**Kick-off: tracked pool cleaning robot**

Our customer is a consumer pool brand that will sell this under its own name. Its buyers own or look after pools up to 25 m long, and want floor and walls cleaned without a service visit. We need a corded, tracked robot that scrubs, sucks up dirt and filters it on board. Plan for 8,000 a year.

What it must do:
- Sink by itself, clean the floor at 13 m/min or more, and climb walls to the waterline.
- Scrub a strip at least 280 mm wide.
- Move at least 15 m³/h of water and hold back grit down to 60 µm.
- Let the owner empty the filter and change worn brushes without tools.
- Survive being lifted out by its handle while full of water, and drain within a minute.

Limits:
- 24 V DC and 100 W at the robot in normal running. The brand supplies the poolside unit and a floating two-core cable, 12 mm thick, with keyed IP68 connectors rated 30 V, 8 A.
- Electrics to IP68 at 4 m depth.
- No 12 mm test finger may reach the pump's moving parts through the outlet.
- Chlorinated water, and summers in full sun.
- At most 11 kg without cable. Packed, it fits a box 600 × 500 × 400 mm inside.

Factory cost should stay under €230 without cable and supply.

The maker is a plastics moulder with its own assembly benches. Its presses run one material at a time, so there is no overmoulding, and it has no plastic welding. Assembly is by hand, with screwdrivers and simple drilling jigs.

# The design

**What the water asks for**

The hardest place is the wall. There only the pump's jet presses the robot on, and whatever it weighs under water pulls it down. I aim above the flow asked for, at 18 m³/h, which is 5 l/s. Through an 81 mm duct that leaves at 0.97 m/s, so the jet pushes with 1000 × 0.005 × 0.97 = 4.9 N. That is all the grip there is, so the flooded robot may weigh only a newton or two.

The other hard case is lifting out. I estimate 18 litres trapped inside. That puts 180 N on whatever closes the bottom, and with the robot's own mass 270 N on the handle.

**One traction motor or two**

Two motors, one per track, would steer. But a second gearmotor adds 1.38 kg, and with its seal housing the robot reaches 11.0 kg, with no margin left. It also costs another motor, two shaft seals and a driver. I use one. It drives one track, that track turns both brush rollers, and the rollers carry a second, passive track on the other side. The price is that the robot can't steer itself.

The handle has to help instead. It carries foam floats and pivots on sliders that move 96 mm along each side. With the sliders set unequally it stands up to 14 degrees askew and pulls the robot off a straight line. Thumb catches hold each slider at an end or in the middle. The handle also folds flat for packing.

**Brushes that are also the wheels**

The rollers lie 344 mm apart. Their fins reach 50 mm from the axis and the track lugs only 41 mm, so on an even floor the robot runs on its brushes. The tracks take over on steps and coves, or when the fins bend under the dry weight. At 50 rpm, with the fins bent to 96 mm across, it makes 50 × π × 0.096 = 15 m/min.

For torque I take the robot dragging its whole dry weight: 94 N × 0.6 friction × 0.041 m = 2.3 N m. The gearmotor gives 3.4 N m rated and 6 N m peak. At a stall the 31.8 mm pitch radius turns 6 N m into 190 N of track pull.

The drive pulley hangs on the motor's 12 mm stainless shaft, its track 56 mm from the gearbox face. With 220 N on it, the bending stress at that face is 220 × 56 / 170 mm³ = 72 MPa against annealed 316's yield of 205, which leaves out an outboard bearing.

The tracks are TPU without cords, because cords would mean overmoulding. They are moulded 0.6% short, for about 30 N in each run, without a tensioner; what creep leaves of that must be measured. A cordless track stretches at a stall and tries to climb out of the drive pulley. A shroud on the side plate therefore stands 0.8 to 1 mm off the lugs, closer than the 2.4 mm tooth height.

Pulleys, guides and bushes are moulded acetal; guides and bushes run wet on stainless 316.

**Pump and filter**

Water enters two slots in the bottom lid, each about 24 × 170 mm and some 15 mm above the floor. It lifts rubber flaps, passes outward through a bag and leaves upward. A plain bag in this space has about 0.32 m² of cloth. Two pleats on each side add 2 × 2 × 2 × 0.188 × 0.288 = 0.43 m², which brings it to 0.75 m², so a bag should take more dirt before it chokes; how much its 1.5 mm wide pleats hold is to be tested. The cloth is 50 µm polyester.

The bag loads from below, so the dirt comes out with the lid. Two quarter-turn latches hold it, 90 N each in the lifting case. A collar on the frame squeezes the bag's elastic hem into a groove of the lid, so no dirty water goes round it.

A 76 mm three-blade impeller sits directly on the pump motor's shaft. I estimate 0.21 N m with seal drag at 2,800 rpm, against 0.25 N m rated.

**Keeping both motors dry**

Both motors and the board share one box of glass-filled PP, with one lid to seal. Separate cans would double the lids and add a sealed cable between them. Each motor is screwed to a turned aluminium housing that passes through the wall and is held by an M32 nut on an O-ring. The housing centres two lip seals on the shaft and leads heat into the water. No screw passes through the wall.

The cable's keyed plug seats on top of the box, and a clamp on the frame takes the pull. A swivel further out lets twist escape. Inside, supply, drive and pump leads each have a different plug. Swapped, the pump's 3.3 A would hang on the traction bridge, which limits at 2.5 A.

**Trim**

The parts add up to 9.56 kg and displace 9.42 litres, so the robot weighs (9.56 − 9.42) × 9.81 = 1.4 N under water. Against a 4.9 N jet it needs a friction of about 0.3 to hold a wall, and more to climb. The gearmotor sits to one side, so three foam floats in that side plate cancel its heel. Rollers, axles and handle all flood, since trapped air would upset this balance.

**Materials, moulds and assembly**

At 8,000 a year moulds pay for nearly every plastic part. Cost splits the materials: the sunlit hood, side plates and handle are ASA, while the shaded frame and bottom lid are cheaper ABS. The hood is a centre shell with two end caps, so each mould opens with straight cores and slides. Axle seats are drilled in a jig, because a drafted bore can't hold a shaft square. We overmould and weld nothing.

The motor unit is built and leak-tested on the bench, then screwed into the frame. Shell, caps and outlet follow, then rollers and tracks. The side plates then trap the axles in blind seats and are screwed from below; brushes, handle and filter lid come last. Each brush is two half mats that button round the roller in place. The weak side of this order is that reaching the motors means taking off the side plates, tracks, drive pulley and hood.

**Check against the brief**

- Sinking: to be tested. The calculated 1.4 N is my thinnest margin, as a lighter batch of plastic could bring it near zero. The first robots get weighed in a tank and the flutes in the handle's foam set to suit.
- Speed: 15 m/min against 13, if some 3 N of water drag doesn't make the brushes slip under 1.4 + 4.9 = 6.3 N of weight and jet; to be tested.
- Wall climbing: to be tested, as is how far the askew handle spreads the tracks across a pool.
- Scrubbed width: met, 325 mm at the fin tips against 280.
- Flow: 18 m³/h is an estimate with a clean bag; to be tested.
- Filtering: 50 µm against 60, but felt ratings are nominal; to be tested.
- Bag and brushes without tools: met, with thumb latches and buttoned mats.
- Lifting full: 270 N on the handle, to be tested.
- Draining: twelve windows give about 2,100 mm², which would empty 18 litres in some 15 s if nothing held the water back; to be tested with a wet bag. About a litre stays behind the lid's rim, which needs a drain.
- Power: 4.0 A × 24 V = 96 W in normal running, an estimate with little to spare; to be tested. A clogged bag and hard driving together can take more: 3.9 + 2.5 = 6.4 A, under the connectors' 8 A.
- IP68 at 4 m: open. At 0.4 bar ordinary lip seals suit the slow drive shaft, but near 3,000 rpm they take only 0.2 bar. The pump needs pressure-rated seals, then a test.
- Test finger: met. The widest cell at the ring deep in the grille passes under 11.8 mm against 12.
- Chlorine and sun: ASA and stainless 316 are chosen for them; ageing to be tested, above all of the acetal wheels and bushes, which strong chlorine attacks. The bare aluminium seal housings must be anodised.
- Mass: met, 9.56 kg against 11.
- Box: met, about 480 × 440 × 310 mm in 600 × 500 × 400, with the handle folded and its sliders in the middle.
- Cost: not costed; parts and moulds must be added up against €230. The single traction motor, the shared motor box and the ABS inner parts serve it.

Three more doubts are mine to watch. The cordless tracks may still skip at a stall; the bridge's limit must then drop. The roller axles' press fit in plastic may relax, though the blind seats keep them captive. And the pump's current is a coarse signal for noticing that the pump runs in air.

design.py (build123d, millimetres) builds the pieces and their assembly, and ends with product, the parts list, where each made piece names the folder of its shop programs. Its other words: bodies: what moves as one, the first standing still; joins: how the copies of a body hold; joints: a tree, each at 0 in the pose drawn; after: joints that move first; holds_by: the pair that keeps a setting, or hand, or load; lifted: off the floor for this move; stops: copies that meet at the end of a range; couples: gears, screws, belts and cables; rolls: how it runs on the floor; springs: their two ends; cables: drawn only; order: each copy with the way it comes from, and how far; show: about six seconds of the product at work; comes_out: pulls right out; along: threaded on before the wire is fixed; in_place: wound, tied or threaded where it sits; limbs: a latch, tab or flap that bends as part of its piece; carries: the load of its use; yearly: how many are made in a year; spec: the ratings, loads, sizes and flows of such a product; turn: leaves its place by turning; drives: what moves each axis. Part 1 of 3:

FILE: design.py
"""Tracked pool cleaner with one traction motor, one pump motor and a bottom-loading filter bag.

x runs from the front to the rear, y across (cable on +y, drive on -y), z up; heights count from the body's datum, 39 under the rollers' axes.
The pieces of the two sides are drawn with X along the robot, Y up and Z outward from the centre plane.
"""

import math

from build123d import *


WALL = 2.5
DRAFT = 0.6  # ribs, bores and deep cores
SHOW_DRAFT = 1  # polished outer faces

# Thread-forming screws in A4 stainless: thread, length, head, head height, pilot hole, clearance hole
PLATE_SCREW = (4.8, 19, 9.1, 4, 3.8, 5.3)
MOUNT_SCREW = (4.2, 16, 8, 3.5, 3.3, 4.6)
FLANGE_SCREW = (3.5, 16, 6.6, 2.9, 2.8, 3.9)
SHORT_SCREW = (3.5, 9.5, 6.6, 2.9, 2.8, 3.9)
SMALL_SCREW = (2.9, 9.5, 5.5, 2.4, 2.3, 3.2)
PILOT, CLEAR = 4, 5  # places of the two holes in those rows

# Washers: bore, outside, thickness
PLAIN_WASHER, LARGE_WASHER, SMALL_WASHER, WAVE_WASHER = (4.3, 9, 0.8), (4.3, 12, 1), (3.2, 9, 0.8), (8.4, 14, 0.8)
THICK = 2  # place of the thickness in those rows

# Tracks and wheels
TOOTH_PITCH, PULLEY_TEETH, TEETH_A_LUG = 7.4, 27, 3
PITCH_R = TOOTH_PITCH * PULLEY_TEETH / math.tau
BAND_IN, BAND_OUT, TOOTH_H, LUG_H = 1.3, 1.2, 2.4, 8
TOOTH_ROOT, TOOTH_TIP = 3.6, 2.2
TRACK_Y, TRACK_W = 172.5, 22
TRACK_STRETCH = 0.8  # the tracks are moulded this far inside their pulleys: 0.6% short, about 30 N in each run
IDLE_TEETH = 120
ROLLER_X = (IDLE_TEETH - PULLEY_TEETH) * TOOTH_PITCH / 4
ROLLER_Z = 39
DRIVE_Z = 118
GUIDE_X, GUIDE_Z, GUIDE_R = 55.5, 95, 15
GUIDE_PITCH_R = GUIDE_R + BAND_OUT + LUG_H + 0.05
IDLE_WHEELS = [(-ROLLER_X, ROLLER_Z, PITCH_R), (ROLLER_X, ROLLER_Z, PITCH_R)]
DRIVE_WHEELS = IDLE_WHEELS + [(GUIDE_X, GUIDE_Z, -GUIDE_PITCH_R), (0, DRIVE_Z, PITCH_R), (-GUIDE_X, GUIDE_Z, -GUIDE_PITCH_R)]
FLANGE_R = 35
RING_IN, RING_OUT = TRACK_Y - 0.5, TRACK_Y + TRACK_W + 0.5
SHROUD_R, SHROUD_ARC = PITCH_R + BAND_OUT + LUG_H + 0.6, 140  # round the drive pulley, nearer to the lugs than a tooth is high
HUB_END, BUSH_SEAT_D, BUSH_PLAY, THRUST_FACE, BORE_WAIST = 182, 15, 0.2, 184.3, 178
AXLE_D, AXLE_WALL, AXLE_SEAT, AXLE_END = 10, 1, 185, 201  # the rollers' axles run from plate to plate
AXLE_VENT, AXLE_VENT_D = 140, 3
STUB_D, STUB_JOURNAL_D, STUB_COLLAR_D = 8, 7.9, 12  # the guides' axles run from the frame to the drive side plate
STUB_IN, STUB_SEAT, STUB_COLLAR, GUIDE_WEB, GUIDE_SEAT = 165, 176, 177.5, 185, RING_OUT + 0.4
GUIDES, STUB_BOSS_D = [(s * GUIDE_X, GUIDE_Z) for s in (-1, 1)], 14
SEAT_FIT, DRILL_POINT = 0.1, 118  # the seats of all axles are drilled in a jig, so much under size to grip or over size to slip on
TUBE_D, TUBE_WALL, TUBE_HALF, TUBE_KEY, BRUSH_KEY = 56, 3.5, 168.7, 4, 2.4
FLOOD_R, FLOOD_D = 18, 7  # holes that let the air out of rollers and pulleys
BRUSH_BORE, MAT_T = TUBE_D - 0.4, 1.8  # the mat is pulled tight round the tube
BRUSH_R, BRUSH_HALF, BRUSH_ROWS, FIN_T = 50, 156.5, 16, 1.4
FIN_LENGTHS, TAB_PITCH, TAB_W, TAB_SKEW = 10, 15.8, 7, 35
MAT_ROOT, ROW_TURN = BRUSH_BORE / 2 + MAT_T, 360 / BRUSH_ROWS
LAP_ARC, CLOSER_W = 8, 6  # degrees that the mat's halves lap each side of their closing tabs; a tab's neck


def both_sides(half):
    """Corners (x, y, radius) of a symmetric outline, from those of its right half."""
    return half + [(-x, y, r) for x, y, r in half[::-1] if x]


# Hood: the shell and the caps follow the outline of the caps' rim, each at its own inset
HOOD_TOP, HOOD_FOOT = 298, 58
NOSE = [(188, 127, 55), (89, HOOD_TOP, 55)]
HOOD_X = 118
HOOD = both_sides([(HOOD_X, 30, 0), (HOOD_X, 80.3, 22), *NOSE])
SHOULDER = both_sides([(0, 1.7, 55), *NOSE])
SEAM_Y, CAP_Y = 122, 170
SHELL_INSET, CAP_INSET, SHOULDER_R, LEDGE_Z = 6, 4.5, 38, 113
SHELL_ROOM = [(-SEAM_Y, 8.3), (0, 9.5), (SEAM_Y, 8.3)]
CAP_LIP, CAP_FINGER_END = SEAM_Y - 2.5, SEAM_Y - 6
SHELL_TOP = HOOD_TOP - SHELL_INSET
SHELL_UNDER = HOOD_TOP - SHELL_ROOM[1][1]
GRILLE_D, OUTLET_D, GRILLE_SKIRT_D, GRILLE_FOOT, VANES = 104, 86, 91, 270, 12
FINGER_RING_R = 31  # deep in the grille: neither inside nor outside it does a cell pass 12 mm
DUCT_D, DUCT_FOOT, DUCT_TOP = 81, 227, GRILLE_FOOT + 6
OUTLET_HOLE_R, KEY_TURN, BARB, BARB_Z = 48.5, -20, 0.7, SHELL_UNDER + 0.2

# Side plates
ARCH_Z, ARCH_R, PAN_FOOT = -54, 222, 15
PAN = both_sides([(216.5, PAN_FOOT, 23), (0, ARCH_Z + 2 * ARCH_R, ARCH_R)])
SKIRT_Z = 86
TOWER_TOP = 260
TOWER = both_sides([(167.5, SKIRT_Z + 1, 0), (68, TOWER_TOP, 16)])
PLATE_IN, TOWER_Y, LIP_Y, PLATE_Y, RIB_Y = CAP_Y + 0.3, 191, 199.5, 207.5, 210
TOWER_EDGE_R, RIB_W = 11, 10
PIVOT_Z, SLOT_X, SLOT_W, SLOT_BACK = 217, 48, 17.2, 185
NOTCH_X, NOTCH_FLOOR, NOTCH_Z, BUTTON_FOOT = 17.5, 185.5, 237, 245
CATCH_TRAVEL, GATE_X, GATE_FOOT, SPRING_FOOT, SPRING_Y = 18, 31.2, PIVOT_Z - 14, 169, 176.5
CATCH_PIN, CATCH_PIN_D, CATCH_PIN_END = [(0, 233.5)], 5.6, PLATE_IN - 0.2  # a screw and washer on it keep the catch in its plate
CABLE_X, CABLE_Z, CABLE_D, GROMMET_D = 62, 179, 12, 16
LOW_POSTS = [(s * 98, 46.2) for s in (-1, 1)]
MID_POSTS = [(s * 85, GUIDE_Z) for s in (-1, 1)]
POST_H, TONGUE_W, TONGUE_T, TONGUE_END, TONGUE_HOLE = 14, 13, 2.6, 150.5, 157  # each post ends in a tongue that is screwed up to the frame
TOP_PEGS, PEG_D = [(s * 58, 242) for s in (-1, 1)], 6.8

# Floats in the drive side plate, against the weight of the gearmotor
TRIM_X, TRIM_H, FLOAT_BACK = 132, 46, LIP_Y - 0.3
FLANK_X, FLANK_FOOT, FLANK_TOP = 47, 85, 196
FLOAT_PEGS, HOLLOW_PEG_D = [(s * 106, 122) for s in (-1, 1)], 8.8

# Handle: X along the arms, Z along the pivot axis from the middle of the grip
ARM_L, FLOAT_W, FLOAT_H, CROWN = 220, 108, 62, 0.6
ARM_OUT, CUP_SEAM, FLOAT_SEAM, FLOAT_END = 219, 194.5, 103.5, 51.5
BOSS_D, BOSS_END, GRIP_W, GRIP_H = 25, 196, 30, 32
SLIDER_HEAD, SLIDER_BOSS, SLIDER_SHOULDER, SCREW_SEAT = 184.4, 198, 212.3, 214.6
SHOE_X, SHOE_Z = 13, 10.5  # half sizes of the slider's shoe behind the slot
NEAR_PIVOT, FAR_PIVOT = -47.6, 7
SKEW = math.degrees(math.atan2(FAR_PIVOT - NEAR_PIVOT, 2 * (SLOT_BACK + 1)))
HANDLE_X, HANDLE_RISE = (NEAR_PIVOT + FAR_PIVOT) / 2, 0.6
HANDLE_SWING, MOST_SKEW = 200.8, 14
ARM_SKIRT, ARM_RINGS = BOSS_END + 6.5, [(140, s * 9.5) for s in (-1, 1)]
VENT_W, VENT_H, FLUTE_DEPTH = 12, 1.2, 21

# Frame
FRAME_X, FRAME_Y, FRAME_WALL = 109.5, CAP_Y - WALL, 3
FRAME_FOOT, LID_SEAT, FRAME_TOP, BOSS_H = 14, 29, 113, 16.7
COLLAR_X, COLLAR_Y, COLLAR_FOOT, COLLAR_TOP, COLLAR_RIBS = 106.3, 144.3, 34.5, LOW_POSTS[0][1] + TONGUE_T / 2, (-44, 0, 44)
GROOVE_IN, GROOVE_OUT, GROOVE_TOP = HOOD_X - SHELL_ROOM[1][1] - 0.2, HOOD_X - SHELL_INSET + 0.2, HOOD_FOOT + 5
STRIP_Y, STRIP_TOP, STRIP_RIBS = 116, 77.5, (23, 66, 109)
MOUNTS, MOUNT_SPIGOT = [(a * 36, b * 156.5) for b in (-1, 1) for a in (-1, 1)], 7
CLAMP_Y, CLAMP_Z, CLAMP_SPAN, SHELF_X = 157.5, CABLE_Z - CABLE_D / 2, 12, 16.5
DRAIN_PITCH, DRAIN_FOOT, DRAIN_TOP, DRAIN_T, DRAIN_ROOT = 22, 36.5, 46, 1, 48
DRAIN_X = 3 * DRAIN_PITCH - 1.5
DRAIN_PEGS, DRAIN_PEG_D = [(k * 50, 52.5) for k in (-1, 0, 1)], 4

# Motor unit
BOX_X, BOX_Y, BOX_WALL = 50, 137, 3.4
BOX_FOOT, BOX_FLANGE, BOX_STEP, BOX_TOP = 80, 84.5, 196, 204
FLANGE_X, FLANGE_Y = 63.5, 151
BOX_LID_T, SEAL_CORD = 3.5, 3
FLANGE_SCREWS = [(a * x, b * y) for a in (-1, 1) for b in (-1, 1) for x, y in [(58.5, y) for y in (26, 78, 130)] + [(35, 145)]]
HOUSING_D, HOUSING_T, HOUSING_L, SPIGOT_D, SPIGOT_PITCH, THREAD_END = 58, 5, 23, 32, 1.5, 14  # heights on a seal housing count from its motor's face
PILOT_D, PILOT_L, SEAL_BORE, SEAL_W, SEAL_FOOT = 18, 4, 22, 7, 8  # two DIN 3760 lip seals on each shaft
NECK_D, NECK_TOP, GLAND_D, GLAND_FLOOR, NUT_AF, NUT_T = 41, 15, 35.2, 10.8, 41, 6  # the gland squeezes a 32 x 2 O-ring by a fifth
MOTOR_PCD, MOTOR_SCREW_HEAD, MOTOR_TAP, CLOCK_HOLE = 46, 9.2, 9, 4
MOTOR_BOLTS = [(a * MOTOR_PCD / 8**0.5, b * MOTOR_PCD / 8**0.5) for a in (-1, 1) for b in (-1, 1)]
GEAR_SEAT, GEAR_FLANGE, GEAR_L = 132.8, 60, 93
GEAR_FACE, PUMP_FACE = GEAR_SEAT - HOUSING_T, BOX_TOP - BOX_WALL - HOUSING_T
DRIVE_SHAFT_D, DRIVE_FLAT, DRIVE_SHAFT_END, SHAFT_TAP = 12, 1.5, 191, 12
PUMP_D, PUMP_L, PUMP_SHAFT_D, PUMP_FLAT, BRUSH_HOLDERS = 66, 110, 8, 0.7, 40
IMPELLER_D, IMPELLER_Z, IMPELLER_HUB, BLADES, BLADE_ANGLE = 76, 229, 22, 3, 10
SOCKET_Y, SOCKET_TOP, SOCKET_BORE, SOCKET_THREAD, PLUG_TOP = 74, 224, 22.5, 24, 212
SOCKET_STEP, PLUG_SEAT_D, PLUG_FACE = 206.5, 21, BOX_STEP + 3
BULKHEAD_D, BULKHEAD_FLAT, BULKHEAD_L, PLUG_NOSE_D, PLUG_NOSE_L = 14, 0.8, 11, 10, 6
PLUG_PINS, PLUG_PIN_D = [(s * 2.5, 0) for s in (-1, 1)], 2.4
BOARD_W, BOARD_L, BOARD_T, BOARD_Y, BOARD_Z = 80, 78, 1.6, 89, 170
BOARD_HOLES = [(a * 35, b * 33) for a in (-1, 1) for b in (-1, 1)]
BOARD_PLUGS = {"supply": (0, 31, 3.96, 11), "drive": (16, -33.5, 3, 8), "pump": (-16, -33.5, 7.92, 11)}  # x, y, span and height of the two leads' ends
GUARD_X, GUARD_Y, GUARD_FOOT, GUARD_TOP, GUARD_WALL, GUARD_SCREW_Y = 67, 143, 64, 160, 2.2, 112.5
GUARD_PITCH, GUARD_HOLE = 15, 10.5
POUCH, POUCH_X, POUCH_Y = (11, 60, 42), 37.5, -85

# Bottom lid and filter bag
LID_X, LID_Y, LID_UNDER = FRAME_X - 0.3, FRAME_Y - 0.8, LID_SEAT - WALL
BAND_W, BAND_T, BAND_SQUEEZE, HEM_LIP = 10, 3, 0.7, 1.5  # the frame's collar squeezes the bag's hem into a groove of the lid
HEM_FOOT, HEM_TOP = 34, COLLAR_TOP
LIP_FOOT = HEM_FOOT + BAND_W + 0.3
INLET_X, INLET_Y, INLET_W, INLET_L, NOZZLE_FOOT, FLAP_Z, FLAP_T = 72, 35, 24, 170, 5, 33, 1.5
FLAP_SCREWS, FLAP_ROOT = [(-19.5, k * 70) for k in (-1, 0, 1)], -14.5
FLAP_SHOULDER_D, FLAP_SHOULDER = 5.8, FLAP_Z + 0.8 * FLAP_T  # the washers bear here, and squeeze the flap by a fifth
LATCH_Y, LATCH_NOSE, LATCH_T, LATCH_PIN = 149, 22.5, 3.8, 8
LATCH_TOP = LID_UNDER - WAVE_WASHER[THICK]
LATCH_FOOT = LATCH_TOP - LATCH_T
HOOP_D, HOOP_Y, HOOP_R = 4, 132, 20
BAG_T, BAG_VALLEY, BAG_TOP, LOBE_R, VALLEY_R = 0.5, 61, 240, 14, 10
PLEATS, PLEAT_R, PLEAT_FOOT = 2, 0.75, 52
BAG_X, BAG_Y, PLEAT_PITCH = COLLAR_X - BAG_T, COLLAR_Y - BAG_T, 4 * PLEAT_R + 2 * BAG_T
LOBE_X = BAG_X - PLEATS * PLEAT_PITCH - LOBE_R

SWIVEL_AT, SWIVEL_TURN, SWIVEL_L, SWIVEL_D = (195, 385, 15), 160, 110, 30


# ---------------------------------------------------------------- sketches and features that many pieces share


def slope(height, draft=DRAFT):
    return abs(height) * math.tan(math.radians(draft))


def oblong(half_x, half_y, radius=0, x=0, y=0):
    return [(x + a * half_x, y + b * half_y, radius) for a, b in ((1, -1), (1, 1), (-1, 1), (-1, -1))]


def between(x0, x1, y0, y1, radius=0):
    return oblong(abs(x1 - x0) / 2, abs(y1 - y0) / 2, radius, (x0 + x1) / 2, (y0 + y1) / 2)


def outline(corners, inset=0):
    """The sketch through corners (x, y, radius), listed anticlockwise, moved inward by inset."""
    points, rounds = [Vector(x, y) for x, y, _ in corners], []
    for k, point in enumerate(points):
        into, out = (point - points[k - 1]).normalized(), (points[(k + 1) % len(points)] - point).normalized()
        turn = math.atan2(into.cross(out).Z, into.dot(out))
        inward = Vector(-into.Y - out.Y, into.X + out.X).normalized()
        corner = point + inward * (inset / math.cos(turn / 2))
        radius = corners[k][2] and math.copysign(corners[k][2], turn) - inset
        reach = radius * math.tan(turn / 2)
        rounds.append((corner - into * reach, corner + inward * (radius / math.cos(turn / 2) - radius), corner + out * reach))
    edges = []
    for (start, middle, end), following in zip(rounds, rounds[1:] + rounds[:1]):
        if (start - end).length > 1e-6:
            edges.append(Edge.make_three_point_arc(start, middle, end))
        if (end - following[0]).length > 1e-6:
            edges.append(Edge.make_line(end, following[0]))
    return Face(Wire(edges))


def tiers(corners, levels, on=Plane.XY):
    """A solid through one outline at several (height, inset)."""
    return Solid.make_loft([(on.offset(z) * outline(corners, inset)).outer_wire() for z, inset in levels], ruled=True)


def prism(corners, z0, z1, inset=0, draft=DRAFT, on=Plane.XY):
    """An extrusion from z0 to z1 that narrows by the draft as it goes."""
    if not draft:
        return Solid.extrude(on.offset(z0) * outline(corners, inset), on.z_dir * (z1 - z0))
    return tiers(corners, [(z0, inset), (z1, inset + math.copysign(slope(z1 - z0, draft), draft))], on)


def posts(spots, d, z0, z1, draft=DRAFT, on=Plane.XY):
    """Round bosses or holes, d across at z0, that narrow by the draft toward z1."""
    planes = [Plane(on.from_local_coords((x, y, z0)), x_dir=on.x_dir, z_dir=on.z_dir * math.copysign(1, z1 - z0)) for x, y in spots]
    if not draft:
        return [Solid.make_cylinder(d / 2, abs(z1 - z0), plane) for plane in planes]
    return [Solid.make_cone(d / 2, d / 2 - math.copysign(slope(z1 - z0, draft), draft), abs(z1 - z0), plane) for plane in planes]


def bores(spots, d, z0, z1, on=Plane.XY):
    return posts(spots, d, z0, z1, 0, on)


def turned(profile):
    """A profile of (radius, z) or (radius, z, corner radius), revolved about Z."""
    return Solid.revolve(Plane.XZ * outline([(*point, 0)[:3] for point in profile]), 360, Axis.Z)


def sector(r0, r1, start, end, z0, z1):
    """A piece of a ring between two angles."""
    return Rot(0, 0, start) * Solid.revolve(Plane.XZ * outline(between(r0, r1, z0, z1)), end - start, Axis.Z)


def around(shape, count, start=0):
    return [Rot(0, 0, start + k * 360 / count) * shape for k in range(count)]


def domed(body, radius):
    """The body with the edge of its top face rounded."""
    return body.fillet(radius, body.faces().sort_by(Axis.Z)[-1].edges())


def flood_holes(z0, z1):
    return around(bores([(FLOOD_R, 0)], FLOOD_D, z0, z1)[0], 3)


CENTRE = [(0, 0)]
CUT = Mode.SUBTRACT
ACROSS = Plane.XZ  # sketches in x and z, extruded toward -y


# ---------------------------------------------------------------- hood


def make_shell():
    rim, bead = 1.9, SEAM_Y - 2
    with BuildPart() as shell:
        half = [(SEAM_Y - 4, SHELL_INSET), (bead, rim), (SEAM_Y, rim)]
        add(tiers(HOOD, [(-y, inset) for y, inset in half[::-1]] + half, ACROSS))
        add(tiers(HOOD, SHELL_ROOM, ACROSS), mode=CUT)
        split(bisect_by=Plane.XY.offset(HOOD_FOOT))
        add(bores(CENTRE, 2 * OUTLET_HOLE_R, SHELL_TOP - 10, HOOD_TOP), mode=CUT)
        add(around(prism(oblong(2, 1.45, x=OUTLET_HOLE_R), HOOD_TOP, SHELL_TOP - 10), 4, KEY_TURN), mode=CUT)  # for the grille's keys
    return shell.part


def cap_body(wall):
    """The cap's rounded shoulder and the square fender below it; with a wall, the room inside them."""
    start = SEAM_Y + 2 - 3 * bool(wall)
    with BuildPart() as body:
        add(prism(HOOD, start, CAP_Y - wall, CAP_INSET + wall + 0.4, SHOW_DRAFT))
        add(prism(between(-200, 200, LEDGE_Z - wall, 400), CAP_Y + 1, start - 1, draft=2), mode=CUT)
        add(domed(prism(SHOULDER, start, CAP_Y - wall, CAP_INSET + wall, SHOW_DRAFT), SHOULDER_R - wall))
    return body.part


def cap_foot():
    return prism(between(-200, 200, -50, HOOD_FOOT + 0.6), CAP_Y + 1, SEAM_Y - 4)


def tongue_slots(spots):
    return [oblong(TONGUE_W / 2 + 0.2, TONGUE_T / 2 + 0.15, 0, x, z - 0.15) for x, z in spots]


def cap_holes(drive):
    ways = [([(0, DRIVE_Z)], DRIVE_SHAFT_D + 3), (GUIDES, STUB_BOSS_D + 0.4)] if drive else [([(-CABLE_X, CABLE_Z)], CABLE_D + 1)]
    holes = ways + [(TOP_PEGS, PEG_D + 0.5), (CATCH_PIN, SMALL_WASHER[1] + 0.8)]
    slots = [prism(slot, CAP_Y - WALL, CAP_Y, -0.1, 0) for slot in tongue_slots(MID_POSTS)]
    return slots + [hole for spots, d in holes for hole in bores(spots, d, CAP_Y - WALL, CAP_Y)]


def cap_fingers():
    """Ribs that reach under the shell's edge and bear the pump's suction on it."""
    sides = [edge for edge in outline(HOOD).edges().filter_by(GeomType.LINE) if edge.center().Y > STRIP_TOP]
    places = [Plane(edge @ u, x_dir=edge % u, z_dir=(0, 0, 1)).location for edge in sides for u in ((0.1, 0.5, 0.9) if edge.length > 50 else (0.5,))]
    rib = prism(oblong(1.15, 14.5), CAP_Y, CAP_FINGER_END)
    under_shell = tiers(HOOD, [(CAP_FINGER_END, SHELL_ROOM[0][1] + 1.5), (CAP_FINGER_END + 2, SHELL_ROOM[0][1] + 0.3), (SEAM_Y + 0.3, SHELL_ROOM[0][1] + 0.2)])
    room = under_shell + (cap_body(WALL / 2) & prism(oblong(200, 400), SEAM_Y + 0.3, CAP_Y, draft=0))
    return [(place * rib) & room for place in places]


def make_cap(drive):
    with BuildPart() as cap:
        add(tiers(HOOD, [(CAP_LIP, 0), (SEAM_Y + 1.8, 0.1), (SEAM_Y + 3, 0.7), (SEAM_Y + 3.6, 2)]))
        add(cap_body(0))
        add(cap_body(WALL), mode=CUT)
        add(prism(HOOD, CAP_LIP, SEAM_Y, 1.6, 2), mode=CUT)  # takes the shell's flange
        add(cap_fingers())
        add(cap_foot(), mode=CUT)
        add(cap_holes(drive), mode=CUT)
    return cap.part


def make_drive_cap():
    return make_cap(True)


def make_cable_cap():
    return make_cap(False)


def make_grille():
    """Four keys centre it and take the swirl; four slits in its dished rim let the air out of the hood as the robot sinks."""
    top, rim, skirt, mouth = SHELL_TOP + 5.5, GRILLE_D / 2, GRILLE_SKIRT_D / 2, OUTLET_D / 2
    groove = [(rim - 3.8, SHELL_TOP), (rim - 3.5, SHELL_TOP + 2.8), (rim - 2.2, SHELL_TOP + 2.8), (rim - 2, SHELL_TOP)]
    with BuildPart() as grille:
        add(turned([(skirt - 0.8, GRILLE_FOOT), (skirt - 0.22, GRILLE_FOOT + 0.6), (skirt, SHELL_TOP), *groove, (rim, SHELL_TOP), (rim - 0.1, top, 2),
                    (rim - 3, top), (mouth, top - 4.5), (mouth - 0.25, GRILLE_FOOT)]))
        vane = prism(between(0, mouth + 1, -0.75, 0.75), GRILLE_FOOT, top - 3.5)
        add(around(vane, VANES, 24))
        add(posts(CENTRE, 3.6, GRILLE_FOOT, top - 2.5))
        add(posts(CENTRE, 3.2, GRILLE_FOOT, GRILLE_FOOT + 16, 2), mode=CUT)
        add(turned([(FINGER_RING_R, GRILLE_FOOT), (FINGER_RING_R + 1.6, GRILLE_FOOT), (FINGER_RING_R + 1.5, GRILLE_FOOT + 4.5), (FINGER_RING_R + 0.1, GRILLE_FOOT + 4.5)]))
        add(around(prism(between(skirt - 1, OUTLET_HOLE_R + 1.7, -1.2, 1.2), SHELL_TOP + 2.9, SHELL_TOP - 3), 4, KEY_TURN))
        add(around(prism(oblong(0.8, 5, x=skirt + 1), top, SHELL_TOP, draft=SHOW_DRAFT), 4, 9), mode=CUT)
    return grille.part


DUCT_R = OUTLET_HOLE_R - 0.7


def finger_plan(z0, z1):
    """The four strips in which the duct's fingers stand."""
    return around(prism(oblong(8, 5, x=DUCT_R), z0, z1), 4, 45)


def make_duct():
    """Four square barbs lock it under the shell; grille and duct come out only when these are pressed in from inside the hood."""
    bore, socket, tip = DUCT_D / 2, GRILLE_SKIRT_D / 2, OUTLET_HOLE_R + BARB
    fingers = turned([(DUCT_R - 1.3, DUCT_TOP), (DUCT_R, DUCT_TOP), (DUCT_R + 0.1, BARB_Z - 4), (tip, BARB_Z - 0.8), (tip, BARB_Z), (DUCT_R - 1.15, BARB_Z)])
    with BuildPart() as duct:
        add(turned([(bore + 1.2, DUCT_FOOT), (bore + 2.5, DUCT_FOOT), (bore + 3, GRILLE_FOOT - 9), (DUCT_R - 0.1, GRILLE_FOOT - 2.6),
                    (DUCT_R, DUCT_TOP), (socket + 0.5, DUCT_TOP), (socket - 0.08, DUCT_TOP - 0.6), (socket - 0.14, GRILLE_FOOT - 0.2),
                    (OUTLET_D / 2 + 0.3, GRILLE_FOOT - 2), (bore + 0.4, GRILLE_FOOT - 7), (bore, DUCT_FOOT + 2)]))
        add([fingers & strip for strip in finger_plan(DUCT_TOP, SHELL_TOP)])
    return duct.part


# ---------------------------------------------------------------- side plates


def plate_body(wall):
    """The arched pan and the tower above it; with a wall, the room inside them."""
    start = PLATE_IN - bool(wall)
    with BuildPart() as body:
        pan = prism(PAN, start, PLATE_Y - wall, wall - 0.5, SHOW_DRAFT)
        add(pan.chamfer(1, None, pan.faces().sort_by(Axis.Z)[-1].edges()) if wall else domed(pan, 4))
        add(domed(prism(TOWER, start, TOWER_Y - wall, wall, SHOW_DRAFT), TOWER_EDGE_R - wall))
        if not wall:
            cove = turned([(ARCH_R - 1, TOWER_Y - 1), (ARCH_R + 3.2, TOWER_Y - 1), (ARCH_R + 3.2, TOWER_Y), (ARCH_R + 0.15, TOWER_Y, 3), (ARCH_R + 0.07, TOWER_Y + 3.2), (ARCH_R - 1, TOWER_Y + 3.2)])
            add((Pos(0, ARCH_Z) * cove) & prism(TOWER, TOWER_Y - 1, TOWER_Y + 4, TOWER_EDGE_R - 0.6, 45))
            add(prism(TOWER, start, TOWER_Y - TOWER_EDGE_R, -1, 6) & prism(between(-200, 200, SKIRT_Z + 1, SKIRT_Z + 5), start, TOWER_Y, draft=SHOW_DRAFT))  # bead at the skirt
    return body.part


def rubbing_ribs(wall):
    """The five raised ribs of the pan; with a wall, the grooves that core them out."""
    width, inset = RIB_W - 2 * wall, 7
    on_arch = lambda x: (x, ARCH_Z + math.sqrt((ARCH_R - inset) ** 2 - x * x))
    edge = outline(PAN, inset).outer_wire() & Solid.make_box(200, 200, 2, Plane((125, 0, -1)))
    corner = Wire(edge.edges()) & Solid.make_box(200, 90, 2, Plane((100, 0, -1)))
    paths = [Wire(corner.edges()), Wire([Edge.make_three_point_arc((139, 88), (124, 66), (115, 41))])]
    paths += [path.mirror(Plane.YZ) for path in paths] + [Wire([Edge.make_three_point_arc(on_arch(-51), on_arch(0), on_arch(51))])]
    ribs = []
    for path in paths:
        shape = Pos(0, 0, PLATE_Y - 3.5) * Face(path.offset_2d(width / 2))
        ribs.append(domed(Solid.extrude(shape, (0, 0, RIB_Y - wall - PLATE_Y + 3.5)), width / 2 - 0.4))
    return ribs


def skirt_opening():
    """Below the skirt the plate is open to the track and the pulleys."""
    return prism(between(-260, 260, -30, SKIRT_Z), PLATE_IN - 0.5, LIP_Y, draft=3)


def pivot_slot(z0, z1, wider=0):
    return prism(oblong(SLOT_X + SLOT_W / 2 + wider, SLOT_W / 2 + wider, SLOT_W / 2 + wider - 0.05, y=PIVOT_Z), z0, z1)


def catch_notch():
    return prism(between(-NOTCH_X - 0.3, NOTCH_X + 0.3, NOTCH_Z, TOWER_TOP + 30), TOWER_Y + 0.5, PLATE_IN - 0.5, draft=SHOW_DRAFT)


def axle_seats(drive):
    """Places, the height of the boss's end, and the diameter and depth of the drilled seat."""
    rollers = [(x, z) for x, z, _ in IDLE_WHEELS]
    if not drive:
        return [(rollers, AXLE_SEAT, AXLE_D - SEAT_FIT, AXLE_END - 0.3 - AXLE_SEAT)]
    return [(rollers, AXLE_SEAT, AXLE_D + SEAT_FIT, AXLE_END + 1 - AXLE_SEAT), (GUIDES, GUIDE_SEAT, STUB_JOURNAL_D + SEAT_FIT, AXLE_END + 1 - GUIDE_SEAT)]


def stiffeners(drive):
    """Ribs inside the pan: a star round each axle, and a net that ties the screw posts to the rim."""
    rib = lambda *ends: prism(between(*ends), RIB_Y, LIP_Y)
    half, post_x = 0.85, (LOW_POSTS[1][0] + MID_POSTS[1][0]) / 2
    star = posts(CENTRE, 11, RIB_Y, LIP_Y)[0].fuse(*around(rib(5, 26, -half, half), 12))
    net = [rib(-220, 220, ROLLER_Z - half, ROLLER_Z + half), rib(-half, half, 0, DRIVE_Z + SHROUD_R + 1 if drive else 100)]
    net += [one for s in (-1, 1) for one in (rib(s * post_x - half, s * post_x + half, 0, 160), rib(s * 62, s * 180, GUIDE_Z - half, GUIDE_Z + half))]
    return net + [Pos(spot) * star for spots, *_ in axle_seats(drive) for spot in spots]


def screw_post(end):
    """An H section, whose flanges bear on cap or frame and whose web goes on as a tongue."""
    half, lead, root = TONGUE_W / 2, TONGUE_END + 1.5, PLATE_Y - WALL + 0.5
    flanges = [prism(oblong(1, POST_H / 2, x=s * (half - 0.9)), end, root, draft=-DRAFT) for s in (-1, 1)]
    tongue = tiers(oblong(half, TONGUE_T / 2), [(TONGUE_END, 0.8), (lead, slope(FRAME_Y - lead, 0.55)), (root, -slope(root - FRAME_Y, 0.55))])
    return tongue.fuse(*flanges)


def shroud():
    """Keeps the track from climbing out of the drive pulley's teeth at a stall."""
    root, lean = RIB_Y, slope(RIB_Y - TRACK_Y)
    ring = turned([(SHROUD_R + lean, TRACK_Y + 2), (SHROUD_R + 1.8, TRACK_Y + 2), (SHROUD_R + 1.8 + lean, root), (SHROUD_R, root)])
    reach = 2 * SHROUD_R * math.tan(math.radians(SHROUD_ARC / 2))
    return Pos(0, DRIVE_Z) * (ring & prism(both_sides([(0, 0, 0), (reach, 2 * SHROUD_R, 0)]), root, TRACK_Y))


def make_plate(drive, drilled=True):
    inside, tower_inside = PLATE_Y - WALL, TOWER_Y - WALL
    seats, rail = [(s * SLOT_X, PIVOT_Z) for s in (-1, 1)], PIVOT_Z + SHOE_Z + 0.4
    with BuildPart() as plate:
        add(plate_body(0))
        add(rubbing_ribs(0))
        add(plate_body(WALL).fuse(*rubbing_ribs(WALL)) - (stiffeners(drive) + [shroud()] * drive), mode=CUT)
        add(skirt_opening(), mode=CUT)

        # pivot slot with a dished seat at each end
        add(pivot_slot(tower_inside + 0.5, SLOT_BACK, 2.4))
        add(posts(seats, 39, tower_inside + 0.5, SLOT_BACK, 35))
        add(prism(between(-NOTCH_X - WALL, NOTCH_X + WALL, rail, NOTCH_Z + 2), tower_inside + 0.5, NOTCH_FLOOR - WALL))
        add(prism(between(-SLOT_X - SHOE_X, SLOT_X + SHOE_X, rail + 0.1, rail + 1.9), tower_inside + 0.5, SPRING_Y))  # guides the shoe
        add(posts(seats, 34.5, TOWER_Y + 0.2, SLOT_BACK + WALL, 35), mode=CUT)
        add(pivot_slot(TOWER_Y + 1, SLOT_BACK - 0.2, 0.07), mode=CUT)

        # recess and notch for the catch; the notch's walls guide its button and, with their edges, its back plate
        add([prism(between(s * (NOTCH_X - 0.4), s * (NOTCH_X + WALL), rail + 0.2, TOWER_TOP), tower_inside + 0.5, PLATE_IN + WALL + 0.25) & plate_body(1) for s in (-1, 1)])
        add(posts(CATCH_PIN, CATCH_PIN_D, CATCH_PIN_END, NOTCH_FLOOR - 1, -DRAFT))
        add(posts(CATCH_PIN, SMALL_SCREW[PILOT], CATCH_PIN_END, NOTCH_FLOOR - WALL), mode=CUT)
        for foot, floor in ((PIVOT_Z, SLOT_BACK + WALL), (PIVOT_Z + 13.4, NOTCH_FLOOR)):
            add(prism(between(-NOTCH_X - 0.3, NOTCH_X + 0.3, foot, NOTCH_Z + 5), TOWER_Y + 0.5, floor, draft=SHOW_DRAFT), mode=CUT)
        add(catch_notch(), mode=CUT)
        add(prism(between(-8, 8, SPRING_FOOT - 1.8, SPRING_FOOT + 0.1), tower_inside + 0.5, PLATE_IN))  # pocket of the spring
        add([prism(oblong(0.9, 7.5, x=s * 6.6, y=SPRING_FOOT + 7), tower_inside + 0.5, PLATE_IN + 0.5) for s in (-1, 1)])
        add(prism(oblong(0.8, 7.5, y=SPRING_FOOT + 7), tower_inside + 0.5, SPRING_Y + 5.5))
        lowest, buttress = GATE_FOOT - CATCH_TRAVEL - 1, PIVOT_Z - SHOE_Z - 0.9
        for s in (-1, 1):  # ways of the catch
            add(prism(between(s * (GATE_X - 4), s * (GATE_X - 2.4), lowest, PIVOT_Z - 10), tower_inside + 0.5, SLOT_BACK))
            add(prism(between(s * (GATE_X + 0.3), s * (GATE_X + 1.9), lowest, buttress), tower_inside + 0.5, SPRING_Y))
            add(prism(between(s * (GATE_X + 0.3), s * (SLOT_X + SHOE_X), buttress - 2, buttress), tower_inside + 0.5, SPRING_Y))  # takes the pivot's push on the gate
        add(posts([(0, 180)], 9, TOWER_Y + 0.1, TOWER_Y - 0.5, 30), mode=CUT)

        # screw posts, posts that keep the drain flap on its pegs, pegs for the floats, pegs that enter the cap, and axle bosses
        add([Pos(spot) * screw_post(end) for spots, end in ((LOW_POSTS, FRAME_Y), (MID_POSTS, CAP_Y)) for spot in spots])
        for spots, end in [(DRAIN_PEGS, FRAME_Y + DRAIN_T)] + [(FLOAT_PEGS, RING_IN + 3)] * drive:
            add(posts(spots, HOLLOW_PEG_D, inside + 0.5, end))
            add(posts(spots, DRAIN_PEG_D + 0.8, end, inside), mode=CUT)
        add(posts(TOP_PEGS, 9.8, tower_inside + 0.5, CAP_Y) + posts(TOP_PEGS, PEG_D, CAP_Y, CAP_Y - WALL, 3))
        add(posts(TOP_PEGS, 4, CAP_Y - WALL, tower_inside), mode=CUT)
        for spots, end, d, depth in axle_seats(drive):
            add(posts(spots, round(d) + 6, inside + 0.5, end))
            add(posts(spots, d - 0.3, end, inside) + posts(spots, d + 2.4, end, end + 1.5, 45), mode=CUT)
            stop = prism(between(d / 2 - 1.7, d / 2 + 1, -0.8, 0.8), inside + 0.5, end + depth)  # three ribs, on which the axle's end stops
            add([Pos(spot) * rib for spot in spots for rib in around(stop, 3, 90)])
            if drilled:
                add(bores(spots, d, end, end + depth) + posts(spots, d, end + depth, end + depth + 2, DRILL_POINT / 2), mode=CUT)
        if drilled:
            add(bores([(x, TONGUE_HOLE) for x, _ in LOW_POSTS + MID_POSTS], PLATE_SCREW[CLEAR], 0, -FRAME_TOP, ACROSS), mode=CUT)
        if not drive:
            add(bores([(-CABLE_X, CABLE_Z)], GROMMET_D, tower_inside - 1, TOWER_Y + 1), mode=CUT)
    return plate.part


def make_drive_plate():
    return make_plate(True)


def make_cable_plate():
    return make_plate(False)


def make_trim_float():
    """It fills the loop of the drive track, but for the way of the drain flap and its water."""
    with BuildPart() as block:
        add(prism(oblong(TRIM_X, TRIM_H / 2, 8, y=ROLLER_Z), FLOAT_BACK, CAP_Y + 1, draft=SHOW_DRAFT))
        add(prism(oblong(DRAIN_X + 6, TRIM_H, y=ROLLER_Z), CAP_Y + 1, CAP_Y + 10, draft=10), mode=CUT)
        add([prism(oblong(TONGUE_W / 2 + 1.3, POST_H / 2 + 1.2, 0.8, x, z), CAP_Y + 1, FLOAT_BACK, draft=SHOW_DRAFT) for x, z in LOW_POSTS], mode=CUT)
        add(posts(DRAIN_PEGS, HOLLOW_PEG_D, CAP_Y + 1, FLOAT_BACK, SHOW_DRAFT), mode=CUT)
    return block.part


def flank_float():
    """It fills pan and tower above the track, clear of the guide roller and the screw post."""
    over_guide, past_post = GUIDE_Z + GUIDE_R + 2, MID_POSTS[1][0] + TONGUE_W / 2 + 1
    plan = [(past_post, FLANK_FOOT, 3), (155, FLANK_FOOT, 3), (155, FLANK_TOP, 0), (FLANK_X, FLANK_TOP, 3), (FLANK_X, over_guide, 3), (past_post, over_guide, 15)]
    with BuildPart() as block:
        add(prism(plan, PLATE_IN + 0.2, FLOAT_BACK, draft=SHOW_DRAFT))
        add(plate_body(WALL + 0.5), mode=Mode.INTERSECT)
        add(posts(FLOAT_PEGS, HOLLOW_PEG_D, PLATE_IN, FLOAT_BACK, SHOW_DRAFT), mode=CUT)
    return block.part


def make_rear_float():
    return flank_float()


def make_front_float():
    return mirror(flank_float(), Plane.YZ)


def catch_gap():
    """The room under the button, into which the floor of the plate's recess slides."""
    back, top, face = PLATE_IN + WALL, TOWER_TOP - WALL, TOWER_Y - WALL
    gap = [(BUTTON_FOOT - 14, back), (top, back), (top - 0.3, face, TOWER_EDGE_R - WALL), (BUTTON_FOOT - 14, face)]
    return prism([(*corner, 0)[:3] for corner in gap], 26, -26, -0.25, on=Plane.YZ)


def make_catch():
    back, front, gate_top = PLATE_IN + WALL, SLOT_BACK - 0.3, PIVOT_Z + 6
    button_x, round_y, round_z = NOTCH_X - 0.4, TOWER_TOP - 0.3 - TOWER_EDGE_R, TOWER_Y - TOWER_EDGE_R
    with BuildPart() as catch:
        side = [(BUTTON_FOOT - 0.4, PLATE_IN, 0), (TOWER_TOP, PLATE_IN, 0), (TOWER_TOP - 0.35, TOWER_Y, TOWER_EDGE_R), (BUTTON_FOOT, TOWER_Y, 0)]
        add(prism(side, -button_x, button_x, draft=0, on=Plane.YZ))
        ridge = prism([(0.75, TOWER_EDGE_R - 0.15, 0), (0, TOWER_EDGE_R + 0.4, 0), (-0.75, TOWER_EDGE_R - 0.15, 0)], -button_x + 1.5, button_x - 1.5, draft=0, on=Plane.YZ)
        add([Pos(0, round_y, round_z) * Rot(-angle, 0, 0) * ridge for angle in (6, 16, 26, 36, 46)])
        add([Pos(0, round_y - down, round_z) * ridge for down in (0.9, 2.8)])
        add(prism(oblong(button_x, 60, y=BUTTON_FOOT), PLATE_IN, TOWER_Y + 1), mode=Mode.INTERSECT)
        add(prism(between(-24, 24, gate_top - 1, TOWER_TOP - WALL - 0.05), PLATE_IN, back, draft=0))
        add(catch_gap(), mode=CUT)
        r = CATCH_PIN_D / 2 + 0.3
        add(prism(oblong(r, r + CATCH_TRAVEL / 2 + 0.2, r, y=CATCH_PIN[0][1] + CATCH_TRAVEL / 2), PLATE_IN, back + 0.5, draft=0), mode=CUT)

        # two gates behind the slot keep the pivot at an end or in the middle
        add(prism(between(-GATE_X, GATE_X, GATE_FOOT, gate_top), PLATE_IN, front))
        add(prism(between(-21, 21, GATE_FOOT + 2.6, gate_top + 4), front + 0.5, back), mode=CUT)
        add([prism(between(s * 23.2, s * (GATE_X - 2.2), GATE_FOOT + 2.2, gate_top - 2.2), PLATE_IN, front - WALL) for s in (-1, 1)], mode=CUT)
        add(prism(both_sides([(2.8, GATE_FOOT - 4, 0), (4.1, GATE_FOOT - 2, 0), (4.1, GATE_FOOT + 1, 0)]), SPRING_Y - 0.7, SPRING_Y + 0.7, draft=0))  # in the spring's end
    return catch.part


def make_catch_spring():
    with BuildPart() as spring:
        add(turned([(4.2, 0), (5, 0), (5, GATE_FOOT - SPRING_FOOT), (4.2, GATE_FOOT - SPRING_FOOT)]))
    return spring.part


# ---------------------------------------------------------------- handle


def crown(y):
    return FLOAT_H / 2 + CROWN * (1 - abs(y) / (FLOAT_W / 2))


def oval(x=0):
    """The floats' section; its flats are crowned for draft."""
    h, w, r = FLOAT_H / 2, FLOAT_W / 2, FLOAT_H / 2 - 0.5
    return [(x + h, -w, r), (x + crown(0), 0, 0), (x + h, w, r), (x - h, w, r), (x - crown(0), 0, 0), (x - h, -w, r)]


def grip_bar():
    w, foot = GRIP_W / 2, crown(0) - GRIP_H
    return [(crown(w), -w, 4.5), (crown(0), 0, 0), (crown(w), w, 4.5), (foot + 0.2, w, w - 0.5), (foot, 0, 0), (foot + 0.2, -w, w - 0.5)]


def float_gap():
    """The space between the grip's two float bodies, whose end walls are drafted to the parting."""
    w = FLOAT_W / 2 + 6
    half = [(w, -FLOAT_SEAM - slope(w), 0), (w, FLOAT_SEAM + slope(w), 0)]
    return prism(half + [(0, FLOAT_SEAM, 0)] + [(-y, -z, r) for y, z, r in half] + [(0, -FLOAT_SEAM, 0)], -FLOAT_H, FLOAT_H, draft=0, on=Plane.YZ)

def grip_room(side):
    """The hollow of one float body and half the bar, and the float cap's holes: two for air at the top of its lobes, one for water at the bottom."""
    floor = side * (FLOAT_SEAM + 2.7)
    holes = bores([(FLOAT_H / 2 - 6, s * 22) for s in (-1, 1)] + [(6 - FLOAT_H / 2, 0)], 6, floor, side * FLOAT_SEAM)
    return [prism(oval(), side * CUP_SEAM, floor, 2, 0.55), prism(grip_bar(), floor, 0, 2.9, 0.55), *holes]


def make_grip():
    with BuildPart() as grip:
        add(prism(oval(), -CUP_SEAM, CUP_SEAM, draft=0))
        add(float_gap(), mode=CUT)
        add(prism(grip_bar(), -FLOAT_SEAM - 2, FLOAT_SEAM + 2, draft=0))
        add(grip_room(1) + grip_room(-1), mode=CUT)
    return grip.part


def make_float_cap():
    """An oval cup with a notch that straddles the grip; Z runs from the float body toward the middle."""
    w, foot, depth = GRIP_W / 2 + 0.15, crown(0) - GRIP_H - 0.2, FLOAT_SEAM - FLOAT_END
    top_near, _, top_far, *lower = oval()
    notched = [top_near, (crown(w), -w, 4), (foot, -w, w - 0.3), (foot, w, w - 0.3), (crown(w), w, 4), top_far, lower[0], lower[2]]
    with BuildPart() as cap:
        add(domed(tiers(notched, [(-1, 0), (depth - 17, slope(depth - 16)), (depth - 16, 0.8), (depth, 1)]), 3))
        add(prism(notched, -1, depth - 2.3, 2.3), mode=CUT)
        add(Pos(0, 0, FLOAT_SEAM) * float_gap(), mode=Mode.INTERSECT)
    return cap.part


def make_float_core():
    """Two flutes trim its lift."""
    length = ARM_OUT - FLOAT_SEAM - WALL - 3.2
    with BuildPart() as core:
        add(domed(prism(oval(), 0, length, 4.7, 1), 3))
        add(around(prism(oblong(15, 22, 12, x=FLOAT_H / 2 + 15 - FLUTE_DEPTH), 0, length, draft=-1), 2), mode=CUT)
    return core.part


ARM = [(-BOSS_D / 2, -11.7, BOSS_D / 2 - 0.1), (ARM_L - 22, -26.5, 0), (ARM_L - 22, 26.5, 0), (-BOSS_D / 2, 11.7, BOSS_D / 2 - 0.1)]
CUP_FOOT = ARM_L - FLOAT_H / 2


def arm_relief():
    """The hollow sweep that thins the arm between its boss and its cup."""
    sweep = [(CUP_FOOT - 1, 150, 0), (CUP_FOOT - 1, CUP_SEAM, 0), (115, 208, 300), (32, 208.5, 35), (14, ARM_SKIRT, 0), (-30, ARM_SKIRT, 0), (-30, 150, 0)]
    return prism(sweep, -100, 100, draft=0, on=ACROSS)


def make_arm():
    channel = [ARM[0], (CUP_FOOT + 3.6, -26.2, 0), (CUP_FOOT + 3.6, 26.2, 0), ARM[3]]
    with BuildPart() as arm:
        add(prism(ARM, CUP_SEAM, ARM_OUT, draft=SHOW_DRAFT))
        add(prism(oval(ARM_L), CUP_SEAM, ARM_OUT, draft=SHOW_DRAFT))
        fillet([e for e in arm.edges() if abs(e.center().Y) < 28 and abs(e.center().X - CUP_FOOT) < 2 and abs(e.center().Y) > 20 and abs(e.tangent_at().Z) > 0.9], 6)
        fillet(arm.faces().sort_by(Axis.Z)[-1].edges(), 3)
        room = prism(channel, CUP_SEAM - 1, ARM_OUT - WALL, 2.2, SHOW_DRAFT)
        rib = prism(between(0, ARM_L, -0.9, 0.9), ARM_OUT, CUP_SEAM - 2)
        struts = [Pos(x, y) * Rot(0, 0, math.copysign(10, y)) * rib for x, y in ARM_RINGS]
        add(room - [rib, *struts, *posts(ARM_RINGS, 12, ARM_OUT, CUP_SEAM - 2)], mode=CUT)
        add(posts(ARM_RINGS, 8.6, CUP_SEAM, ARM_OUT - WALL), mode=CUT)
        add(arm_relief(), mode=CUT)

        # spigot that is cemented into the float body; two notches below let the water in and out, a slit at the very top the air
        add(tiers(oval(ARM_L), [(CUP_SEAM + 1, 2.08), (CUP_SEAM - 9, 2.19), (CUP_SEAM - 10, 2.7)]))
        add(prism(oval(ARM_L), CUP_SEAM - 10, ARM_OUT - WALL, 4), mode=CUT)
        add([prism(oblong(7, 7, x=CUP_FOOT + 1, y=s * 10), CUP_SEAM - 10, CUP_SEAM + 4, draft=2) for s in (-1, 1)], mode=CUT)
        add(prism(oblong(7, VENT_W / 2, x=ARM_L + FLOAT_H / 2), CUP_SEAM - 10, CUP_SEAM + VENT_H, draft=2), mode=CUT)

        # pivot boss
        r = BOSS_D / 2 - 0.7
        add(turned([(0, BOSS_END), (r - 2, BOSS_END), (r, BOSS_END + 2.4), (r + 0.1, BOSS_END + 2.5), (r + 0.2, ARM_OUT - 2), (0, ARM_OUT - 2)]))
        add(turned([(0, BOSS_END), (8.9, BOSS_END), (8.4, BOSS_END + 0.6), (8.2, ARM_OUT - WALL), (6.8, ARM_OUT - WALL), (6.7, SLIDER_SHOULDER + 0.3),
                    (3.6, SLIDER_SHOULDER + 0.3), (3.6, SCREW_SEAT - 0.2), (4.75, SCREW_SEAT - 0.2), (4.85, ARM_OUT), (0, ARM_OUT)]), mode=CUT)
    return arm.part


def make_slider():
    back, pilot, clear = SLIDER_HEAD - WALL, MOUNT_SCREW[PILOT] / 2, MOUNT_SCREW[CLEAR] / 2
    with BuildPart() as slider:
        add(prism(oblong(SHOE_X, SHOE_Z, 2), back, SLIDER_HEAD, draft=0))
        add(bores(CENTRE, 14, back, SLIDER_HEAD), mode=CUT)
        add(turned([(6.2, back), (8.3, back), (8.3, SLIDER_HEAD), (8, SLIDER_SHOULDER - 0.6), (7.5, SLIDER_SHOULDER), (3.4, SLIDER_SHOULDER), (3.4, SCREW_SEAT),
                    (clear, SCREW_SEAT), (clear, SLIDER_SHOULDER), (pilot, SLIDER_SHOULDER - 0.5), (pilot - slope(SLIDER_SHOULDER - SLIDER_BOSS), SLIDER_BOSS), (4.2, SLIDER_BOSS),
                    (4.33, SLIDER_SHOULDER - WALL), (5.9, SLIDER_SHOULDER - WALL)]))
    return slider.part


# ---------------------------------------------------------------- rollers, pulleys and tracks


def toothed_ring(start):
    """A pulley's rim, with a groove on +X."""
    tip = PITCH_R - BAND_IN - 0.05
    floor, mouth = tip - TOOTH_H - 0.15, TOOTH_ROOT / 2 + 0.55
    groove = [(floor, -TOOTH_TIP / 2 - 0.35, 0), (tip + 1, -mouth - 0.3, 0), (tip + 1, mouth + 0.3, 0), (floor, TOOTH_TIP / 2 + 0.35, 0)]
    with BuildPart() as ring:
        add(turned([(floor - 2.2, start), (tip, start), (tip - slope(RING_OUT - start), RING_OUT), (floor - 2.2 + slope(RING_OUT - start), RING_OUT)]))
        add(around(prism(groove, RING_OUT + 0.5, start - 0.5, -0.1), PULLEY_TEETH), mode=CUT)
    return ring.part


def pulley_hub(d, end):
    """A hub and its spokes."""
    spoke = prism(between(d / 2 - 1.5, PITCH_R - 5, -0.9, 0.9), RING_IN, end - 0.5)
    return posts(CENTRE, d, RING_IN, end) + around(spoke, 6, 30)


def bush_seat():
    """A bore with a lead-in and two notches that lock the bush."""
    r = BUSH_SEAT_D / 2
    return [turned([(0, RING_IN), (r - slope(HUB_END - RING_IN), RING_IN), (r, HUB_END - 0.5), (r + 0.5, HUB_END), (0, HUB_END)]), prism(oblong(r + 4, 1.6), HUB_END + 0.1, HUB_END - 3, draft=SHOW_DRAFT)]


def make_roller_pulley():
    web, spigot, spigot_end = RING_IN - WALL, TUBE_D / 2 - TUBE_WALL - 0.25, TUBE_HALF - 22
    with BuildPart() as pulley:
        add(turned([(0, web), (spigot - 2.3, web), (spigot - 2, spigot_end), (spigot - 0.9, spigot_end), (spigot - 0.2, spigot_end + 1), (spigot, web),
                    (FLANGE_R - 3.4, web), (FLANGE_R - 3.8, BRUSH_HALF + 1), (FLANGE_R - 2.4, BRUSH_HALF + 1), (FLANGE_R - 0.2, BRUSH_HALF + 5, 9), (FLANGE_R, RING_IN), (0, RING_IN)]))
        add(toothed_ring(RING_IN))
        add(pulley_hub(BUSH_SEAT_D + 5, HUB_END))
        add(bush_seat(), mode=CUT)
        add(turned([(0, web), (AXLE_D / 2 + 2.4, web), (AXLE_D / 2 + 0.4, RING_IN - 0.8), (AXLE_D / 2 + 0.4, RING_IN), (0, RING_IN)]), mode=CUT)  # leads the axle in
        add(prism(oblong(TUBE_KEY / 2 + 0.3, spigot + 1), spigot_end - 1, web), mode=CUT)  # slots for the tube's keys
        add(flood_holes(web, RING_IN), mode=CUT)
    return pulley.part


def flatted(d, flat, count, z0, z1, draft=0):
    """A round shaft or bore with one or two flats, the first toward +X; a moulded bore widens by the draft toward z1."""
    return posts(CENTRE, d, z0, z1, -draft)[0] - around(prism(between(d / 2 - flat, d, -d, d), z0, z1, draft=draft), count)


def make_drive_pulley():
    """It hangs on the gearmotor's shaft alone, drawn tight onto its two flats by a screw in the shaft's end."""
    hub, end = DRIVE_SHAFT_D + 5.8, DRIVE_SHAFT_END + WALL
    with BuildPart() as pulley:
        add(toothed_ring(RING_IN))
        add(posts(CENTRE, 2 * PITCH_R - 10, RING_IN, RING_IN + WALL))
        add(pulley_hub(hub, end))
        add(flatted(DRIVE_SHAFT_D - 0.04, DRIVE_FLAT, 2, DRIVE_SHAFT_END, RING_IN, 0.55), mode=CUT)
        add(posts(CENTRE, DRIVE_SHAFT_D + 1.4, RING_IN, RING_IN + 0.7, 45) + bores(CENTRE, 4.5, DRIVE_SHAFT_END, end), mode=CUT)
    return pulley.part


def bearing_bore(axle, top, waist, foot):
    """Profile of a bore on an axle, from the top down; it has two lead-ins, and is drafted both ways from its waist."""
    r = (axle + BUSH_PLAY) / 2
    return [(r + 0.7, top), (r + slope(top - waist), top - 0.6), (r, waist), (r + slope(waist - foot), foot + 0.6), (r + 0.7, foot)]


def make_flange_bush():
    """A pulley's outer flange, in one with the bush on which it turns."""
    seat, foot = BUSH_SEAT_D / 2 - 0.1, RING_IN + 0.3
    with BuildPart() as bush:
        add(turned([(seat - 0.6, foot), (seat - 0.1, foot + 0.6), (seat, HUB_END), (10.7, HUB_END), (10.9, RING_OUT), (FLANGE_R, RING_OUT), (FLANGE_R - 0.1, RING_OUT + 3, 1.5),
                    (8.8, RING_OUT + 3), (8.5, THRUST_FACE), *bearing_bore(AXLE_D, THRUST_FACE, BORE_WAIST, foot)]))
        add([prism(between(s * (seat - 1), s * (seat + 2.2), -1.4, 1.4), HUB_END + 0.5, HUB_END - 2.7, draft=SHOW_DRAFT) for s in (-1, 1)])
        add(flood_holes(RING_OUT, RING_OUT + 3), mode=CUT)
    return bush.part


def make_guide_roller():
    hub, foot, web = STUB_D / 2 + 2.3, STUB_COLLAR + 0.2, GUIDE_WEB
    with BuildPart() as roller:
        add(turned([(hub, foot), (hub + 0.1, web - WALL), (GUIDE_R - 2.55, web - WALL), (GUIDE_R - 2.3, RING_IN), (GUIDE_R - 0.14, RING_IN), (GUIDE_R, web), (GUIDE_R - 0.11, RING_OUT),
                    (GUIDE_R - 2.3, RING_OUT), (GUIDE_R - 2.5, web), (hub + 0.12, web), (hub, RING_OUT), *bearing_bore(STUB_JOURNAL_D, RING_OUT, web, foot)]))
    return roller.part


STUB_PROFILE = [(0, STUB_IN), (STUB_D / 2 - 0.6, STUB_IN), (STUB_D / 2, STUB_IN + 0.6), (STUB_D / 2, STUB_SEAT), (STUB_COLLAR_D / 2, STUB_SEAT), (STUB_COLLAR_D / 2, STUB_COLLAR),
                (STUB_JOURNAL_D / 2, STUB_COLLAR), (STUB_JOURNAL_D / 2, AXLE_END - 0.6), (STUB_JOURNAL_D / 2 - 0.6, AXLE_END), (0, AXLE_END)]


def make_stub_axle():
    """Knurled where it is pressed into the frame."""
    with BuildPart() as axle:
        add(turned(STUB_PROFILE))
    return axle.part


def make_roller_axle():
    """A tube that takes the tracks' pull as bending, so that the plates' bosses stay square; two cross holes flood it."""
    r, bore = AXLE_D / 2, AXLE_D / 2 - AXLE_WALL
    with BuildPart() as axle:
        add(turned([(bore, -AXLE_END), (r - 0.5, -AXLE_END), (r, 0.5 - AXLE_END), (r, AXLE_END - 0.5), (r - 0.5, AXLE_END), (bore, AXLE_END)]))
        add(bores([(0, s * AXLE_VENT) for s in (-1, 1)], AXLE_VENT_D, -AXLE_D, AXLE_D, ACROSS), mode=CUT)
    return axle.part


def make_roller_tube():
    """An extruded tube with two keys inside for the pulleys, and two grooves outside for the brush."""
    with BuildPart() as tube:
        with BuildSketch():
            Circle(TUBE_D / 2)
            Circle(TUBE_D / 2 - TUBE_WALL, mode=CUT)
            with GridLocations(1, TUBE_D - 2 * TUBE_WALL - 1.5, 1, 2):
                Rectangle(TUBE_KEY, 2.5)
            with GridLocations(1, TUBE_D, 1, 2):
                Rectangle(BRUSH_KEY + 0.2, 3, mode=CUT)
        extrude(amount=TUBE_HALF, both=True)
    return tube.part


def make_brush():
    """Rows of slit fins, and between them rows of skewed tabs that point to the middle. The arrow-headed tabs of one half button through the lap of the other."""
    root, length, lap_in, lap_out = MAT_ROOT, 2 * BRUSH_HALF / FIN_LENGTHS, MAT_ROOT + 0.1, MAT_ROOT + 0.1 + MAT_T
    starts, ends = [-BRUSH_HALF + k * length for k in range(FIN_LENGTHS)], (-BRUSH_HALF, BRUSH_HALF)
    edge = [point for z in starts[1:] for point in ((BRUSH_R, z - 0.9, 0), (root + 8, z - 0.6, 0), (root + 8, z + 0.6, 0), (BRUSH_R, z + 0.9, 0))]
    flare = [(BRUSH_R, BRUSH_HALF + 6), (FLANGE_R, BRUSH_HALF)]
    fin = prism([(root - 1, -BRUSH_HALF, 0), *[(r, -z, 0) for r, z in flare[::-1]], *edge, *[(r, z, 0) for r, z in flare], (root - 1, BRUSH_HALF, 0)], -FIN_T / 2, FIN_T / 2, draft=0, on=ACROSS)
    tab = prism(oblong(TAB_W / 2, FIN_T / 2 + 0.2), root - 1, BRUSH_R - 0.5, on=Plane.YZ)
    tabs = [Pos(0, 0, s * (k + 0.5) * TAB_PITCH) * Rot(s * TAB_SKEW, 0, 0) * tab for s in (-1, 1) for k in range(round(BRUSH_HALF / TAB_PITCH))]
    arrow = [(root - 1, -CLOSER_W / 2), (lap_out, -CLOSER_W / 2), (lap_out, -CLOSER_W / 2 - 0.9), (lap_out + 6, -2), (BRUSH_R - 0.5, -1.5)]
    closer = prism([(r, z, 0) for r, z in arrow] + [(r, -z, 0) for r, z in arrow[::-1]], -FIN_T / 2, FIN_T / 2, draft=0, on=ACROSS)
    with BuildPart() as brush:
        add(sector(BRUSH_BORE / 2, root, LAP_ARC + 0.5, LAP_ARC + 180, *ends))
        add([Rot(0, 0, (k + 0.5) * ROW_TURN) * fin for k in range(BRUSH_ROWS // 2)] + [Rot(0, 0, k * ROW_TURN) * one for k in range(1, BRUSH_ROWS // 2) for one in tabs])

        # the lap with its slots, the closing tabs, and a key for the tube's groove
        add([sector(root - 1, lap_out, LAP_ARC + 0.5, ROW_TURN / 2, *ends), sector(lap_in, lap_out, -LAP_ARC, ROW_TURN / 2, *ends)])
        add([prism(oblong(FIN_T / 2 + 0.1, CLOSER_W / 2 + 0.1, y=z + length / 2), root - 1, lap_out + 1, draft=0, on=Plane.YZ) for z in starts], mode=CUT)
        add([Pos(0, 0, z + length / 2) * Rot(0, 0, 180) * closer for z in starts])
        add(prism(between(-BRUSH_KEY / 2, BRUSH_KEY / 2, TUBE_D / 2 - 1.4, TUBE_D / 2), *ends, draft=0))
    return brush.part
